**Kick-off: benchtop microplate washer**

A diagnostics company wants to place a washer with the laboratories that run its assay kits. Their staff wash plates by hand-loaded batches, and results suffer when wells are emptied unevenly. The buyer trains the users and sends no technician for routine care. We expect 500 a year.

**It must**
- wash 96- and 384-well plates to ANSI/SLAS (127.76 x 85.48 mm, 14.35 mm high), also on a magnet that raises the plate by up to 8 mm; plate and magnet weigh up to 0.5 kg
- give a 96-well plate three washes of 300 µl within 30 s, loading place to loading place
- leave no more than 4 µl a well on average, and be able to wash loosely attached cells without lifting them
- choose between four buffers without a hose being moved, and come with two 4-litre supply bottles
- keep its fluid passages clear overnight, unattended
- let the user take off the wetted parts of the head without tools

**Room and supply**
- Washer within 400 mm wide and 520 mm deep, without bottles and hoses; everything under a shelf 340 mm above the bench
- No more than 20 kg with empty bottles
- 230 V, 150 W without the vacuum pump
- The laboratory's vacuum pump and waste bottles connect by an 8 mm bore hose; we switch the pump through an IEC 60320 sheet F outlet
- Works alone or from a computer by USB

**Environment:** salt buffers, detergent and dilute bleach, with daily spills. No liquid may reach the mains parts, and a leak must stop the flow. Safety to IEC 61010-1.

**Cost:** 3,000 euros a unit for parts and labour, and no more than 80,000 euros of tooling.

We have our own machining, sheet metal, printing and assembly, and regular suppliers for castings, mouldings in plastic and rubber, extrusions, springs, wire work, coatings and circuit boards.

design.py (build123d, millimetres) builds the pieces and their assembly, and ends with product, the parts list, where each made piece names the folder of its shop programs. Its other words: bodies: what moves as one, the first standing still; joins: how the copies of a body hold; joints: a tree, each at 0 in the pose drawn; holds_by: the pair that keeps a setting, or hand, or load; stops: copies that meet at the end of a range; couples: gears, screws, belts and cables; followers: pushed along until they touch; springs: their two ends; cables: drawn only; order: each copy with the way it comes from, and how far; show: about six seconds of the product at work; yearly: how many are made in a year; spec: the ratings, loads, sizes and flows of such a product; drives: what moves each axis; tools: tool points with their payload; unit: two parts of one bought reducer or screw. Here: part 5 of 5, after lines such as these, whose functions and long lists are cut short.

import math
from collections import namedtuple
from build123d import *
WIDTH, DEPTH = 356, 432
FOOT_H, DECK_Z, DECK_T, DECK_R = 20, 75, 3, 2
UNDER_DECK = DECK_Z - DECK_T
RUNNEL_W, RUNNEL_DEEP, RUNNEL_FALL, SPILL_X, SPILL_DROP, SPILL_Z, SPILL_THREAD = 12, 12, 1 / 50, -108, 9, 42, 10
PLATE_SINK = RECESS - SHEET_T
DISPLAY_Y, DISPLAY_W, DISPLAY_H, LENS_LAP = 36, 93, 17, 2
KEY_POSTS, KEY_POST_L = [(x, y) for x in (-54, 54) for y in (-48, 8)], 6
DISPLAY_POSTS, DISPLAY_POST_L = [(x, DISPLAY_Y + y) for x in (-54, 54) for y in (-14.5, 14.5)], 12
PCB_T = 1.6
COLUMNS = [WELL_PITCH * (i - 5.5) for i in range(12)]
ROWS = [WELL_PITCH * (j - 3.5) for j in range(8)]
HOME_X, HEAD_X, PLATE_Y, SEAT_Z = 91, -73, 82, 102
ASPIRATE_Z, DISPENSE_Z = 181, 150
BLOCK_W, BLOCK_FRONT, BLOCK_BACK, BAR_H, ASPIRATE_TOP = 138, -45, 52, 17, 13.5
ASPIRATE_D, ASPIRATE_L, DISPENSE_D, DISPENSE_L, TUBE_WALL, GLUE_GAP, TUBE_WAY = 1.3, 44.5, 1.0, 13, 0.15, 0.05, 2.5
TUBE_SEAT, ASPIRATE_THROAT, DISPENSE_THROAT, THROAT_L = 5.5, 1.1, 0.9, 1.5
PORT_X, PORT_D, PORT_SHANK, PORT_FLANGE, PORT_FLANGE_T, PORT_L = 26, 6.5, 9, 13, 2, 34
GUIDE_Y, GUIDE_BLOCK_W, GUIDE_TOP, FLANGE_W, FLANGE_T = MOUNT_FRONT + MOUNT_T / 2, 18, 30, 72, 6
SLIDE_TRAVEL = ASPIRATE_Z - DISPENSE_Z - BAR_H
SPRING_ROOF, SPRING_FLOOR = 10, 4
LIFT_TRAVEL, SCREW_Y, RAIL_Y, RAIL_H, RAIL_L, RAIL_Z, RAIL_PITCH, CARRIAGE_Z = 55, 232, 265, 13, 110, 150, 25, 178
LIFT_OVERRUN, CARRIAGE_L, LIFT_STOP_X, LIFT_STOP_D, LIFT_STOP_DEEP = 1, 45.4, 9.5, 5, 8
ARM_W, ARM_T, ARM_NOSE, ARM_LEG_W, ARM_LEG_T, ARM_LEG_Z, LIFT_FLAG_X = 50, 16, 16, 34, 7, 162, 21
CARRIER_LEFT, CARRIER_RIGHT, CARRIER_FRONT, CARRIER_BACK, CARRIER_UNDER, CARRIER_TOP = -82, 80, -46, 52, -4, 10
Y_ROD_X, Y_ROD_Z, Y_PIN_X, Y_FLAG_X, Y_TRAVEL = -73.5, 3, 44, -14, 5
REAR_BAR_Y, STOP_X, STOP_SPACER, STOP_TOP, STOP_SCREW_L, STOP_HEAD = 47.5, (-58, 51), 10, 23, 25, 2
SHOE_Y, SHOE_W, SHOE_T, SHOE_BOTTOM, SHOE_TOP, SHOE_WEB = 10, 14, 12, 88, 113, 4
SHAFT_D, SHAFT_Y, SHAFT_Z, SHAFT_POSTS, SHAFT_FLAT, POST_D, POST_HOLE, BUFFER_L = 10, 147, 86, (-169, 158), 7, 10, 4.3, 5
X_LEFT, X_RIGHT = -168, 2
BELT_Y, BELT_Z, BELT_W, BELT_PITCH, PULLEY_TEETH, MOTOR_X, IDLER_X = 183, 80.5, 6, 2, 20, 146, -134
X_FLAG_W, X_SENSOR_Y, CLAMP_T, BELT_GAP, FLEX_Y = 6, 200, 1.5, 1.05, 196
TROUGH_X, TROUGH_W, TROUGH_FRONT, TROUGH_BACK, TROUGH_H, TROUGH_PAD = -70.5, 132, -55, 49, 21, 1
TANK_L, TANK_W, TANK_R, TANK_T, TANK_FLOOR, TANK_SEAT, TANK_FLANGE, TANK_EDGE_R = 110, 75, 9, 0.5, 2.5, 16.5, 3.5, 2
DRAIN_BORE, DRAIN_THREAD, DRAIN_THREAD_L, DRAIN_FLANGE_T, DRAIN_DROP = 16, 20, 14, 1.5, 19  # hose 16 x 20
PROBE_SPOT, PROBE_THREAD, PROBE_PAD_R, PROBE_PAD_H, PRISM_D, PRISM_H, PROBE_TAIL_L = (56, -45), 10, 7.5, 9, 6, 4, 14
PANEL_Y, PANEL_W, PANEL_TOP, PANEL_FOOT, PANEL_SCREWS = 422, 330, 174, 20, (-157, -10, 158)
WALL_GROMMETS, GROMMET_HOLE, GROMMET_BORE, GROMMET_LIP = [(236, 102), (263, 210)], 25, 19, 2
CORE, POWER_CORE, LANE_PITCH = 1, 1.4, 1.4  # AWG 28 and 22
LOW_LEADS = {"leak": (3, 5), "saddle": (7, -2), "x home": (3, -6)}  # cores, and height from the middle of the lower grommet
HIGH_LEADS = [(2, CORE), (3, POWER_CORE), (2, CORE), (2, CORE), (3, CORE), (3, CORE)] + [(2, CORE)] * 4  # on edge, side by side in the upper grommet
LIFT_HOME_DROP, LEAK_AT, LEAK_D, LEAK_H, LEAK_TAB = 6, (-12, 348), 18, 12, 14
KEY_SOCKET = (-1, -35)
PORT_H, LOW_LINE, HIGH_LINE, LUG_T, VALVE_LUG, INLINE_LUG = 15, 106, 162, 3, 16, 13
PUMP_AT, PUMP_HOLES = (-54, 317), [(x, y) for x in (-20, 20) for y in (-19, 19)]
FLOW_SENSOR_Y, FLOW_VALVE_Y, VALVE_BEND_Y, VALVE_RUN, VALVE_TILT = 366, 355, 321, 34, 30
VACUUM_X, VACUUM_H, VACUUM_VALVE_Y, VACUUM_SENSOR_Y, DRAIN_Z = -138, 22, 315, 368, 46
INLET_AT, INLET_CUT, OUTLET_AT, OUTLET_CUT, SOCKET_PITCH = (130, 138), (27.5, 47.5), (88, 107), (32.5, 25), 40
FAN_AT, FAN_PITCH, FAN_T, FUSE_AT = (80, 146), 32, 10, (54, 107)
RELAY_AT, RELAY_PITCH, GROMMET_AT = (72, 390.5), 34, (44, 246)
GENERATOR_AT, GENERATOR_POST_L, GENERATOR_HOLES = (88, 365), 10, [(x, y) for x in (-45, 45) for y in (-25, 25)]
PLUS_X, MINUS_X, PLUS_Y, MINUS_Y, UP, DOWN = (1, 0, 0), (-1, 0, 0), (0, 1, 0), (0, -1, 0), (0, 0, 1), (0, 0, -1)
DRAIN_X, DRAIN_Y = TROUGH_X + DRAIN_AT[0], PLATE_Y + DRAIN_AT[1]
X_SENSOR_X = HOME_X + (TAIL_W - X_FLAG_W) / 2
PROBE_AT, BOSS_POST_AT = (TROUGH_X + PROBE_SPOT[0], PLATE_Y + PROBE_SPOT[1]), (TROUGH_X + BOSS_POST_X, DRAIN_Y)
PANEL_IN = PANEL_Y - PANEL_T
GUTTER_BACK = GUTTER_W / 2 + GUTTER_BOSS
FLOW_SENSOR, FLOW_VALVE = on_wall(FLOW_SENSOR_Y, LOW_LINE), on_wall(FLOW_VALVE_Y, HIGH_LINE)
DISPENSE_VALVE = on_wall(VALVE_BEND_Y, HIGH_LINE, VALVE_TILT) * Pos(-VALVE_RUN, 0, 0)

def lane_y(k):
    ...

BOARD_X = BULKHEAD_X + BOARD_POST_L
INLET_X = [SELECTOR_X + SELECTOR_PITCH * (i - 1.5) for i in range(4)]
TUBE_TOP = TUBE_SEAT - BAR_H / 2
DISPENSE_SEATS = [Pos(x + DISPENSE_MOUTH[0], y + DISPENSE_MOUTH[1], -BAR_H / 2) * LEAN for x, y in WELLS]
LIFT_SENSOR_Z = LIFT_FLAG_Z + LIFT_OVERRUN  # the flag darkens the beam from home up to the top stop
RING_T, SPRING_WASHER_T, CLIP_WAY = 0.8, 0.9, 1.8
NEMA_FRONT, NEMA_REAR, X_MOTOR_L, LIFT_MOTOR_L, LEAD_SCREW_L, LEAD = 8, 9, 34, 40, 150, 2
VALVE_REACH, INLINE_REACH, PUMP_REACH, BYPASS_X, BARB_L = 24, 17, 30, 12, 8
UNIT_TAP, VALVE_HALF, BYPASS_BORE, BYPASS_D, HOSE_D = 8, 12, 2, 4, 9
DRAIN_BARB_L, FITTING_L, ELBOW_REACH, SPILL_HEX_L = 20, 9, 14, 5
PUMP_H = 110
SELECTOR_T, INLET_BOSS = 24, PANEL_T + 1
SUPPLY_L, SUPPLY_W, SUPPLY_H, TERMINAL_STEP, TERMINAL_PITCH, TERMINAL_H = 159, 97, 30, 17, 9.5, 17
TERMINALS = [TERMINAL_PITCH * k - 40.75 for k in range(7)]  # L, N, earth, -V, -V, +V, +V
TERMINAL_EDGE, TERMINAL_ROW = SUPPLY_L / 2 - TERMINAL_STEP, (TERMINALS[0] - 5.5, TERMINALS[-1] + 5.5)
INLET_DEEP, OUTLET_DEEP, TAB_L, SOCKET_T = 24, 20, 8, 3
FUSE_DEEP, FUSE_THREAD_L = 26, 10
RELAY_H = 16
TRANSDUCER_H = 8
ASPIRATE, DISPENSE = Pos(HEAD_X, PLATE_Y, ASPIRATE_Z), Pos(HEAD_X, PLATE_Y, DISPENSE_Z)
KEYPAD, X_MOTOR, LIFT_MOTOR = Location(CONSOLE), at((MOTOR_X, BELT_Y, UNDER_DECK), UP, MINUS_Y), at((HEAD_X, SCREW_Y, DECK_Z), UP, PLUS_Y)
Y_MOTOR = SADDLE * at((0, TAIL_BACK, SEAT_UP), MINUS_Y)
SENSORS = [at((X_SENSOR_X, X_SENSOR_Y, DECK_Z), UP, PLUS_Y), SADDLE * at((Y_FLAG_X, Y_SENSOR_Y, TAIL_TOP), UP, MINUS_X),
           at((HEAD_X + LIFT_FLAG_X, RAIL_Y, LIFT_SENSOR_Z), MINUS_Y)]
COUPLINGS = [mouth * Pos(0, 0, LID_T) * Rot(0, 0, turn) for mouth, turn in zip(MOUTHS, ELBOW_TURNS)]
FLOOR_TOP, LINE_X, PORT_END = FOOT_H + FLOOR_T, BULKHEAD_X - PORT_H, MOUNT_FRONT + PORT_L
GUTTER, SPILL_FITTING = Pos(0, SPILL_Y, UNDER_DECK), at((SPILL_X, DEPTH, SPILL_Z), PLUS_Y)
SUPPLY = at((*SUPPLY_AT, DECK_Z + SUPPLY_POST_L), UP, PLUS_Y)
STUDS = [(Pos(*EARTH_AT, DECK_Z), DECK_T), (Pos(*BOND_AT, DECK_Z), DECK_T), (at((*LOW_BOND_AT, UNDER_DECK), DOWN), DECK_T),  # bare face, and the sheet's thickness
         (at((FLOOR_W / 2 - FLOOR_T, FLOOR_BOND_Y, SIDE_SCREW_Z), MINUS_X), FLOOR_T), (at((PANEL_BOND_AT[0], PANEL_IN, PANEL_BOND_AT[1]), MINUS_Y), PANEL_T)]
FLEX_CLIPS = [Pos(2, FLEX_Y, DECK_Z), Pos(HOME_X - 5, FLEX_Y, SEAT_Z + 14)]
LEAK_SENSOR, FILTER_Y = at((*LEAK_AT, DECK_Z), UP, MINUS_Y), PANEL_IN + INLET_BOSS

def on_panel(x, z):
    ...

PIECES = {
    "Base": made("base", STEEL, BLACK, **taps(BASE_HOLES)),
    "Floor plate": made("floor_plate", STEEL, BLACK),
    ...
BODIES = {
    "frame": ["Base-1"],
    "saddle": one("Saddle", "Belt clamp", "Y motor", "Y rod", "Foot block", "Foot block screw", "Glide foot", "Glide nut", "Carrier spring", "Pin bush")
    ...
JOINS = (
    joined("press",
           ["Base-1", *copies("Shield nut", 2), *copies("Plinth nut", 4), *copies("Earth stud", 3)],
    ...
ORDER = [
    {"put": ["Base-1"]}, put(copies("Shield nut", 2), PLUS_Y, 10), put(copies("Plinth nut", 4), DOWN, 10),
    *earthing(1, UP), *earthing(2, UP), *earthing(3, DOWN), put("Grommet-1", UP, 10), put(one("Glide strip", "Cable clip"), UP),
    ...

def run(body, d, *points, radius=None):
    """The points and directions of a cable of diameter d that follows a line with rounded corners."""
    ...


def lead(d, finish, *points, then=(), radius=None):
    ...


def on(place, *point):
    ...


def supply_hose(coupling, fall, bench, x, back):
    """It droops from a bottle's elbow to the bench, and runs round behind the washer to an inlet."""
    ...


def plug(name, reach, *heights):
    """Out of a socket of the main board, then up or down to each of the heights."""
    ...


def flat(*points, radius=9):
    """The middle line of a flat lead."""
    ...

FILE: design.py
def cores(count, line, across=PLUS_Y, d=CORE):
    """The cores of a flat lead, side by side; across is the way in which they lie at its start."""
    sides = [Vector(across)]
    for (_, _, before), (_, _, after) in zip(line, line[1:]):
        hinge = Vector(before).cross(Vector(after))
        sides.append(sides[-1].rotate(Axis((0, 0, 0), hinge), Vector(before).get_angle(Vector(after))) if hinge.length > 0.001 else sides[-1])
    return [{"d": d, "finish": GREY_LEAD, "through": [[body, [round(v, 2) for v in Vector(spot) + side * d * (k - (count - 1) / 2)], way]
                                                      for (body, spot, way), side in zip(line, sides)]} for k in range(count)]


def through_wall(name, k, *points, along=0):
    """The cores of lead number k through the bulkhead's upper grommet, and on through the points; None stands for its own lane on the wet side."""
    (y, z), (count, d), reach, lane = WALL_GROMMETS[1], HIGH_LEADS[k], 20 + 1.5 * k, -2 - 1.5 * k
    y += lane_y(k)
    return cores(count, flat(*[Vector(p) + (0, along, 0) for p in plug(name, reach, z)], (BOARD_X + reach, y, z), (lane, y, z),
                             *[(lane if x is None else x, *rest) for x, *rest in points], radius=8), d=d)


def low_way(name, dry, wet):
    """Straight through the bulkhead's lower grommet, from x = dry to x = wet."""
    y, z = WALL_GROMMETS[0]
    return [(x, y, z + LOW_LEADS[name][1]) for x in (dry, wet)]


def through_deck(name, k, *points):
    """Lead number k down through the deck's grommet to the height of the first point, and on through the points."""
    x, y, z = GROMMET_AT[0], GROMMET_AT[1] + 3 * (k - 1.5), 128 + 3 * k
    return flat(*plug(name, 22 + 2 * k), (BOARD_X + 22 + 2 * k, y + 24, z), (x, y, z), (x, y, points[0][2]), *points)


def terminal(k, reach, lift=0):
    """Into a terminal of the power supply, from reach behind it."""
    x, y, z = on(SUPPLY, TERMINAL_EDGE + TERMINAL_STEP / 2, TERMINALS[k], TERMINAL_H + 1.5 + lift)
    return [(x, y + reach, z), (x, y + 2, z)]


def tab(socket, deep, u, v, reach):
    return [on(on_panel(*socket), u, v, -deep - z) for z in (TAB_L / 2, reach)]


def stud(k, reach, aside=0):
    """Into the ring terminal of an earth stud, from reach beside the stud."""
    return [on(STUDS[k - 1][0], -x, y, 2) for x, y in ((reach, aside), (14, 0))]


HOSE, WASTE_D, DRAIN_D, WIRE, GREY_LEAD = "#dcdccf rubber", 12, 20, 2.2, "#55585c rubber"
BROWN, BLUE, EARTH = "#6b3f22 rubber", "#2a55b0 rubber", "#8fb020 rubber"
PUMP_Y, VACUUM_Z, RELAY_TOP, TANK_UNDER = PUMP_AT[1], DECK_Z + VACUUM_H, DECK_Z + RELAY_H, DECK_Z + TANK_FLOOR - TANK_T
(HIGH_WAY_Y, WET_Z), LOW_WAY_Y, GENERATOR_Z, VALVE_COIL = WALL_GROMMETS[1], WALL_GROMMETS[0][0], FLOOR_TOP + GENERATOR_POST_L + 14, DISPENSE_VALVE.position

HOSES = [
    supply_hose(COUPLINGS[0], [(340, 140, 292), (400, 230, 178), (475, 325, 60)], [(545, 345, 5), (655, 325, 5), (655, 490, 5)], INLET_X[2], 525),
    supply_hose(COUPLINGS[1], [(326, 290, 297), (370, 305, 218), (418, 318, 125), (480, 328, 40)], [(545, 328, 5), (670, 305, 5), (670, 505, 5)], INLET_X[0], 540),
    lead(HOSE_D, HOSE, (INLET_X[0], PANEL_IN - SELECTOR_T - 2, LOW_LINE), (INLET_X[0], PUMP_Y, LOW_LINE), (PUMP_AT[0] - 24, PUMP_Y, LOW_LINE), radius=28),
    lead(HOSE_D, HOSE, (PUMP_AT[0] + 24, PUMP_Y, LOW_LINE), (LINE_X, PUMP_Y, LOW_LINE), (LINE_X, FLOW_SENSOR_Y - 11, LOW_LINE)),
    lead(HOSE_D, HOSE, (LINE_X, FLOW_SENSOR_Y + 11, LOW_LINE), (LINE_X, 411, LOW_LINE), (LINE_X, 411, HIGH_LINE), (LINE_X, FLOW_VALVE_Y + 18, HIGH_LINE), radius=28),
    lead(HOSE_D, HOSE, (LINE_X, FLOW_VALVE_Y - 18, HIGH_LINE), (LINE_X, VALVE_BEND_Y, HIGH_LINE), on(DISPENSE_VALVE, 18, 0, PORT_H)),
    lead(BYPASS_D, HOSE, *[on(FLOW_VALVE, side * BYPASS_X, -VALVE_HALF - up, PORT_H) for side, up in ((-1, 1), (-1, 21), (1, 21), (1, 1))], radius=BYPASS_X),
    lead(HOSE_D, HOSE, on(DISPENSE_VALVE, -18, 0, PORT_H), on(DISPENSE_VALVE, -VALVE_REACH, 0, PORT_H),
         then=run("dispense head", HOSE_D, on(DISPENSE, PORT_X, PORT_END + 1, 0), on(DISPENSE, PORT_X, PORT_END - 7, 0))),
    lead(WASTE_D, HOSE, (VACUUM_X, VACUUM_VALVE_Y - 18, VACUUM_Z), (VACUUM_X, VACUUM_VALVE_Y - 26, VACUUM_Z),
         then=run("lift", WASTE_D, on(ASPIRATE, -PORT_X, PORT_END + 4, 0), on(ASPIRATE, -PORT_X, PORT_END - 7, 0))),
    lead(WASTE_D, HOSE, (VACUUM_X, VACUUM_VALVE_Y + 18, VACUUM_Z), (VACUUM_X, VACUUM_SENSOR_Y - 11, VACUUM_Z)),
    lead(WASTE_D, HOSE, (VACUUM_X, VACUUM_SENSOR_Y + 11, VACUUM_Z), (VACUUM_X, PANEL_Y - 11, VACUUM_Z)),
    lead(DRAIN_D, HOSE, *[(DRAIN_X, DRAIN_Y + ELBOW_REACH + y, UNDER_DECK - DRAIN_DROP) for y in (2, 30)], *[(DRAIN_X, DEPTH - FITTING_L - y, DRAIN_Z) for y in (30, 2)]),
    lead(WASTE_D, HOSE, *[on(GUTTER, SPILL_X, GUTTER_BACK + SPILL_HEX_L + y, -SPILL_DROP) for y in (2, 20)], *[(SPILL_X, DEPTH - FITTING_L - y, SPILL_Z) for y in (30, 2)])]

MAINS = [
    lead(WIRE, BROWN, *tab(INLET_AT, INLET_DEEP, -7, 14, 18), *terminal(0, 13)),
    lead(WIRE, BLUE, *tab(INLET_AT, INLET_DEEP, 7, 14, 18), *terminal(1, 13)),
    lead(WIRE, EARTH, *tab(INLET_AT, INLET_DEEP, 0, -11.5, 18), (118, 388, 100), *stud(1, 29)),
    lead(WIRE, EARTH, *stud(2, 30, -1)[::-1], (121, 383, 88), *terminal(2, 16)),
    lead(WIRE, EARTH, *stud(2, 36, 2)[::-1], (114, 400, 94), *stud(5, 28)),
    lead(WIRE, EARTH, *tab(OUTLET_AT, OUTLET_DEEP, 0, 3, 14), (102, 384, 108), *stud(2, 46)),
    lead(WIRE, EARTH, *stud(3, 36)[::-1], (89, 222, 36), *stud(4, 70)),  # long enough to lower the floor plate
    lead(WIRE, EARTH, *stud(3, 46, -2)[::-1], (60, 215, 51), (TROUGH_X, PLATE_Y + 21.5, 51), (TROUGH_X, PLATE_Y + 21.5, TANK_UNDER - WIRE / 2)),  # its tab is spot welded to the tank
    lead(WIRE, BLUE, *tab(OUTLET_AT, OUTLET_DEEP, -7, -2, 12), *terminal(1, 23, 1)),
    lead(WIRE, BROWN, *tab(OUTLET_AT, OUTLET_DEEP, 7, -2, 16), (RELAY_AT[0] + 9, RELAY_AT[1] - 6, RELAY_TOP)),
    lead(WIRE, BROWN, *tab(FUSE_AT, FUSE_DEEP, -3, 0, 16), (RELAY_AT[0] + 2, RELAY_AT[1] - 2, 105), (RELAY_AT[0] + 2, RELAY_AT[1], RELAY_TOP)),
    lead(WIRE, BROWN, *tab(FUSE_AT, FUSE_DEEP, 3, 0, 16), (FUSE_AT[0] - 3, 380, 86), (105, 380, 86), (125, 392, 96), *terminal(0, 22, 1))]

LEADS = [
    lead(2.6, "#c0281e rubber", *[Vector(p) + (0, 2, 0) for p in plug("supply", 20)], (92, 381, 117), *terminal(6, 13)),
    lead(2.6, "black rubber", *[Vector(p) + (0, -2, 0) for p in plug("supply", 20)], (111, 381, 126), *terminal(4, 13)),
    *cores(2, flat(*plug("relay", 18, 136), (RELAY_AT[0] - 8, RELAY_AT[1], 136), (RELAY_AT[0] - 8, RELAY_AT[1], RELAY_TOP))),
    *cores(2, flat(*plug("fan", 22), (FAN_AT[0], PANEL_IN - 5, FAN_AT[1] + 28), (FAN_AT[0], PANEL_IN - 5, FAN_AT[1] + 20), radius=6)),
    *through_wall("dispense valve", 0, (None, VALVE_COIL.Y, WET_Z), (-8, VALVE_COIL.Y, VALVE_COIL.Z + VALVE_HALF)),
    *through_wall("pump", 1, (None, PUMP_Y, WET_Z), (*PUMP_AT, WET_Z), (*PUMP_AT, DECK_Z + PUMP_H)),
    *through_wall("vacuum valve", 2, (None, 305, WET_Z), (VACUUM_X, 305, WET_Z), (VACUUM_X, VACUUM_VALVE_Y, VACUUM_Z + 38)),
    *through_wall("flow valve", 3, (None, FLOW_VALVE_Y, WET_Z), (None, FLOW_VALVE_Y, HIGH_LINE + VALVE_HALF)),
    *through_wall("vacuum sensor", 4, (None, 340, WET_Z), (VACUUM_X, VACUUM_SENSOR_Y, 200), (VACUUM_X, VACUUM_SENSOR_Y, VACUUM_Z + 9)),
    *through_wall("flow sensor", 5, (None, 370, 202), (-36, 370, 202), (-36, FLOW_SENSOR_Y, LOW_LINE), (LINE_X - 9, FLOW_SENSOR_Y, LOW_LINE)),
    *[core for k, x in enumerate(INLET_X) for core in through_wall(
        "selector", 6 + k, (None, 386 - 3 * k, 196), (x, 386 - 3 * k, 196), (x, PANEL_IN - SELECTOR_T / 2, 176), (x, PANEL_IN - SELECTOR_T / 2, LOW_LINE + 48), along=2.5 * k - 4)],
    *cores(4, through_deck("x motor", 0, (90, BELT_Y, 43.5), (MOTOR_X - 16, BELT_Y, 43.5)), d=POWER_CORE),
    *cores(4, through_deck("lift motor", 1, (0, SCREW_Y, 40.5), (HEAD_X + 16, SCREW_Y, 40.5)), d=POWER_CORE),

    *cores(3, through_deck("level", 2, (*PROBE_AT, 31), (*PROBE_AT, UNDER_DECK - PROBE_TAIL_L))),
    *cores(3, through_deck("generator", 3, (GROMMET_AT[0], GENERATOR_AT[1] - 30, GENERATOR_Z)), d=POWER_CORE),
    *cores(2, flat((GENERATOR_AT[0] - 50, GENERATOR_AT[1], GENERATOR_Z), (10, GENERATOR_AT[1], GENERATOR_Z), (10, PLATE_Y, GENERATOR_Z), (TROUGH_X, PLATE_Y, GENERATOR_Z),
                   (TROUGH_X, PLATE_Y, TANK_UNDER - TRANSDUCER_H)), d=POWER_CORE),
    *cores(3, flat(*plug("x home", 21), (BOARD_X + 21, LOW_WAY_Y, 125), *low_way("x home", BOARD_X + 21, 19.5), (19.5, LOW_WAY_Y, 82), (19.5, X_SENSOR_Y + 8, 82),
                   (X_SENSOR_X - 3, X_SENSOR_Y + 5, DECK_Z + 2.5), radius=3.5), UP),
    *cores(3, flat(*plug("leak", 17, 146), (BOARD_X + 17, LOW_WAY_Y, 146), *low_way("leak", BOARD_X + 17, 3), (3, LOW_WAY_Y, 86), (3, LEAK_AT[1], 86), on(LEAK_SENSOR, 0, LEAK_D / 2, 8), radius=5.5)),
    *cores(3, flat(*plug("lift home", 12), (BOARD_X + 12, HIGH_WAY_Y, 138), *[(x, HIGH_WAY_Y, WET_Z - LIFT_HOME_DROP) for x in (BOARD_X + 12, -20)], (-34, RAIL_Y - 2, 220),
                   (HEAD_X + LIFT_FLAG_X, RAIL_Y - 2, 220), (HEAD_X + LIFT_FLAG_X, RAIL_Y - 2, LIFT_SENSOR_Z + 3), radius=5.5), UP),
    # The console's two leads lie in a loop over the supply, so that the housing lifts clear before they are unplugged.
    *cores(7, flat(*plug("keys", 45), (BOARD_X + 45, 365, 175), (125, 365, 175), (125, 260, 160), on(KEYPAD, *KEY_SOCKET, -28), on(KEYPAD, *KEY_SOCKET, -PLATE_SINK - KEY_POST_L - PCB_T - 1), radius=12), UP),
    *cores(4, flat(*plug("display", 55), (BOARD_X + 55, 350, 153), (145, 350, 153), (145, 280, 153), (145, 280, 185), on(KEYPAD, 0, DISPLAY_Y, -45), on(KEYPAD, 0, DISPLAY_Y, -PLATE_SINK - DISPLAY_POST_L - PCB_T - 4)), UP),
    *cores(7, run("saddle", CORE, on(FLEX_CLIPS[1], 10, 0, CLIP_WAY), on(FLEX_CLIPS[1], -15, 0, CLIP_WAY))
           + flat(on(FLEX_CLIPS[0], -12, 0, CLIP_WAY), on(FLEX_CLIPS[0], 12, 0, CLIP_WAY), on(FLEX_CLIPS[0], 12, 12, CLIP_WAY), (14, LOW_WAY_Y - 16, 100),
                  *low_way("saddle", BOARD_X + 17, 14)[::-1], *plug("saddle", 17)[::-1], radius=7)),
    *cores(3, run("saddle", 2, on(SENSORS[1], 4.5, 0, 11), on(SENSORS[1], 4.5, 0, 32), on(Y_MOTOR, 7.5, 28, -18), on(Y_MOTOR, 7.5, 18, -18)))]

WASH_X, CROSSWISE = HEAD_X - HOME_X, 2
FILL_Z = SEAT_Z + STOP_TOP - (DISPENSE_Z - BAR_H / 2)  # the dispense block lands on the stop screws, its tips 1.5 over the plate
EMPTY_Z = SEAT_Z + 4 - (ASPIRATE_Z + TUBE_TOP - ASPIRATE_L)  # the aspirate tips stand just over the floors of the wells
GUIDE_AT = (HEAD_X, PLATE_Y + GUIDE_Y)

product = {
    "name": "Microplate washer",
    "yearly": 500,
    "pieces": PIECES,
    "bodies": BODIES,
    "joins": JOINS,
    "joints": [
        {"name": "carrier x", "type": "slide", "on": "frame", "moves": "saddle", "at": [HOME_X, SHAFT_Y, SHAFT_Z], "axis": PLUS_X, "range": [X_LEFT, X_RIGHT]},
        {"name": "carrier y", "type": "slide", "on": "saddle", "moves": "carrier", "at": [HOME_X + Y_ROD_X, PLATE_Y, SEAT_Z + Y_ROD_Z], "axis": PLUS_Y,
         "range": [-Y_TRAVEL, Y_TRAVEL], "holds_by": ["Y motor-1", "Y motor shaft-1"]},
        {"name": "head z", "type": "slide", "on": "frame", "moves": "lift", "at": [HEAD_X, RAIL_Y, CARRIAGE_Z], "axis": UP, "range": [-LIFT_TRAVEL, LIFT_OVERRUN]},
        {"name": "dispense slide", "type": "slide", "on": "lift", "moves": "dispense head", "at": [*GUIDE_AT, ASPIRATE_Z], "axis": UP, "range": [0, SLIDE_TRAVEL]},
        {"name": "x motor", "type": "hinge", "on": "frame", "moves": "x rotor", "at": [MOTOR_X, BELT_Y, BELT_Z], "axis": UP},
        {"name": "idler", "type": "hinge", "on": "frame", "moves": "idler", "at": [IDLER_X, BELT_Y, BELT_Z], "axis": UP},
        {"name": "lift motor", "type": "hinge", "on": "frame", "moves": "lift rotor", "at": [HEAD_X, SCREW_Y, DECK_Z], "axis": UP}],
    "stops": [
        {"joint": "carrier x", "at": X_LEFT, "between": ["Saddle-1", "End buffer-1"]}, {"joint": "carrier x", "at": X_RIGHT, "between": ["Saddle-1", "End buffer-2"]},
        {"joint": "carrier y", "at": -Y_TRAVEL, "between": ["Y motor shaft-1", "Y motor-1"]},
        {"joint": "carrier y", "at": Y_TRAVEL, "between": ["Plate carrier-1", "Saddle-1"]},
        {"joint": "head z", "at": -LIFT_TRAVEL, "between": ["Lift carriage-1", "Lift stop-1"]},
        {"joint": "head z", "at": LIFT_OVERRUN, "between": ["Lift carriage-1", "Lift stop-2"]},
        {"joint": "dispense slide", "at": 0, "between": ["Slide washer-1", "Upper mount-1"]},
        {"joint": "dispense slide", "at": SLIDE_TRAVEL, "between": ["Lower mount-1", "Upper mount-1"]}],
    "couples": [
        {"follows": "x motor", "drive": "carrier x", "ratio": 360 / (PULLEY_TEETH * BELT_PITCH), "between": ["X pulley-1", "Belt clamp-1"], "belt": "Belt-1"},
        {"follows": "idler", "drive": "x motor", "between": ["Idler wheel-1", "X pulley-1"], "belt": "Belt-1"},
        {"follows": "lift motor", "drive": "head z", "ratio": -360 / LEAD, "between": ["Lead screw-1", "Lead nut-1"], "unit": True}],
    "followers": [{"joint": "dispense slide", "between": ["Dispense block-1", "Trough frame-1", "Stop screw-1"], "toward": -1}],
    "springs": [
        {"copy": "Slide spring-1", "from": ["lift", [*GUIDE_AT, ASPIRATE_Z - BAR_H / 2 + SPRING_ROOF]],
         "to": ["dispense head", [*GUIDE_AT, DISPENSE_Z + BAR_H / 2 - SPRING_FLOOR]]},
        {"copy": "Carrier spring-1", "from": ["saddle", [HOME_X + Y_ROD_X, SHOE_Y + SHOE_T / 2, SEAT_Z + Y_ROD_Z]],
         "to": ["carrier", [HOME_X + Y_ROD_X, PLATE_Y + CARRIER_FRONT, SEAT_Z + Y_ROD_Z]]}],
    "drives": [
        {"joint": "carrier x", "by": ["X motor-1", "X motor shaft-1"], "rated": 20, "peak": 26, "speed": 150, "brake": False},
        {"joint": "carrier y", "by": ["Y motor-1", "Y motor shaft-1"], "rated": 35, "peak": 60, "speed": 25, "brake": False},
        {"joint": "head z", "by": ["Lift motor-1", "Lead screw-1"], "rated": 50, "peak": 100, "speed": 20, "brake": False}],
    "tools": [{"on": "Plate carrier-1", "at": [HOME_X, PLATE_Y, SEAT_Z], "payload_kg": 0.5}],
    # Rails: mains 100 to 240 V from the switched inlet (T 8 A) to the supply, and by the panel fuse (T 5 A) and the relay to the vacuum pump's outlet;
    # 24 V 6.5 A from the supply to the main board, with a fuse there for each branch: line valves, relay and fan 0.75 A, selector 0.75 A, pump 2.5 A, generator 2 A;
    # 5 V 1 A from the board's step-down converter for logic, display and sensors. The converter and the stepper drivers limit their own currents.
    # X motor (set to 1 A), lift motor (set to 0.5 A, half its current) and Y motor (0.67 A): an A4988 each, by "x motor", "lift motor" and the flat cable "saddle". No brakes, no encoders.
    # Home switches: controller inputs, by "x home", "lift home" and "saddle"; flow and vacuum sensors: inputs, by their own leads.
    # Level probe in the trough's moat and leak sensor on the wet deck: 5 V, by "level" and "leak", through a diode each to one input;
    # either one, wet or unplugged, stops the pump and shuts the valves.
    # Seven valves (0.17 A each) and the relay: a MOSFET each. Pump (1.7 A) and ultrasonic generator (1.3 A): 24 V and a control line each.
    # Fan: 24 V. It blows room air into the dry bay, which it leaves under the supply and through the floor.
    # The Stop key has a line of its own in "keys"; it resets the three stepper drivers and interrupts the controller.
    # Earth: the inlet's lead has a stud of its own on the deck; supply, outlet, rear panel, floor plate and tank have leads from two more. Paint is masked at each stud.
    "cables": HOSES + MAINS + LEADS,
    "order": ORDER,
    "show": [
        {"move": {"carrier x": WASH_X}, "seconds": 1.2},
        {"move": {"head z": FILL_Z}, "seconds": 0.9},
        {"move": {"head z": EMPTY_Z}, "seconds": 0.7},
        {"move": {"carrier y": CROSSWISE}, "seconds": 0.2},
        {"move": {"carrier y": -CROSSWISE}, "seconds": 0.3},
        {"move": {"carrier y": 0}, "seconds": 0.2},
        {"move": {"head z": 0}, "seconds": 1.5},
        {"move": {"carrier x": 0}, "seconds": 1.2}],
    "spec": {"grams": 18000,
             "volts": 230, "watts": 150,  # without the vacuum pump on the outlet
             "flows": [{"of": "water", "bar": 1, "in": list(on(DISPENSE, PORT_X, PORT_END - 2, 0)),
                        "out": list(on(DISPENSE * DISPENSE_SEATS[0], 0, 0, TUBE_SEAT - DISPENSE_L + 2)), "bore": 0.6},
                       {"of": "water", "bar": 0.6, "in": list(on(ASPIRATE, COLUMNS[-1], ROWS[0], TUBE_TOP - ASPIRATE_L + 2)),
                        "out": list(on(ASPIRATE, -PORT_X, PORT_END - 2, 0)), "bore": 0.9}]}}
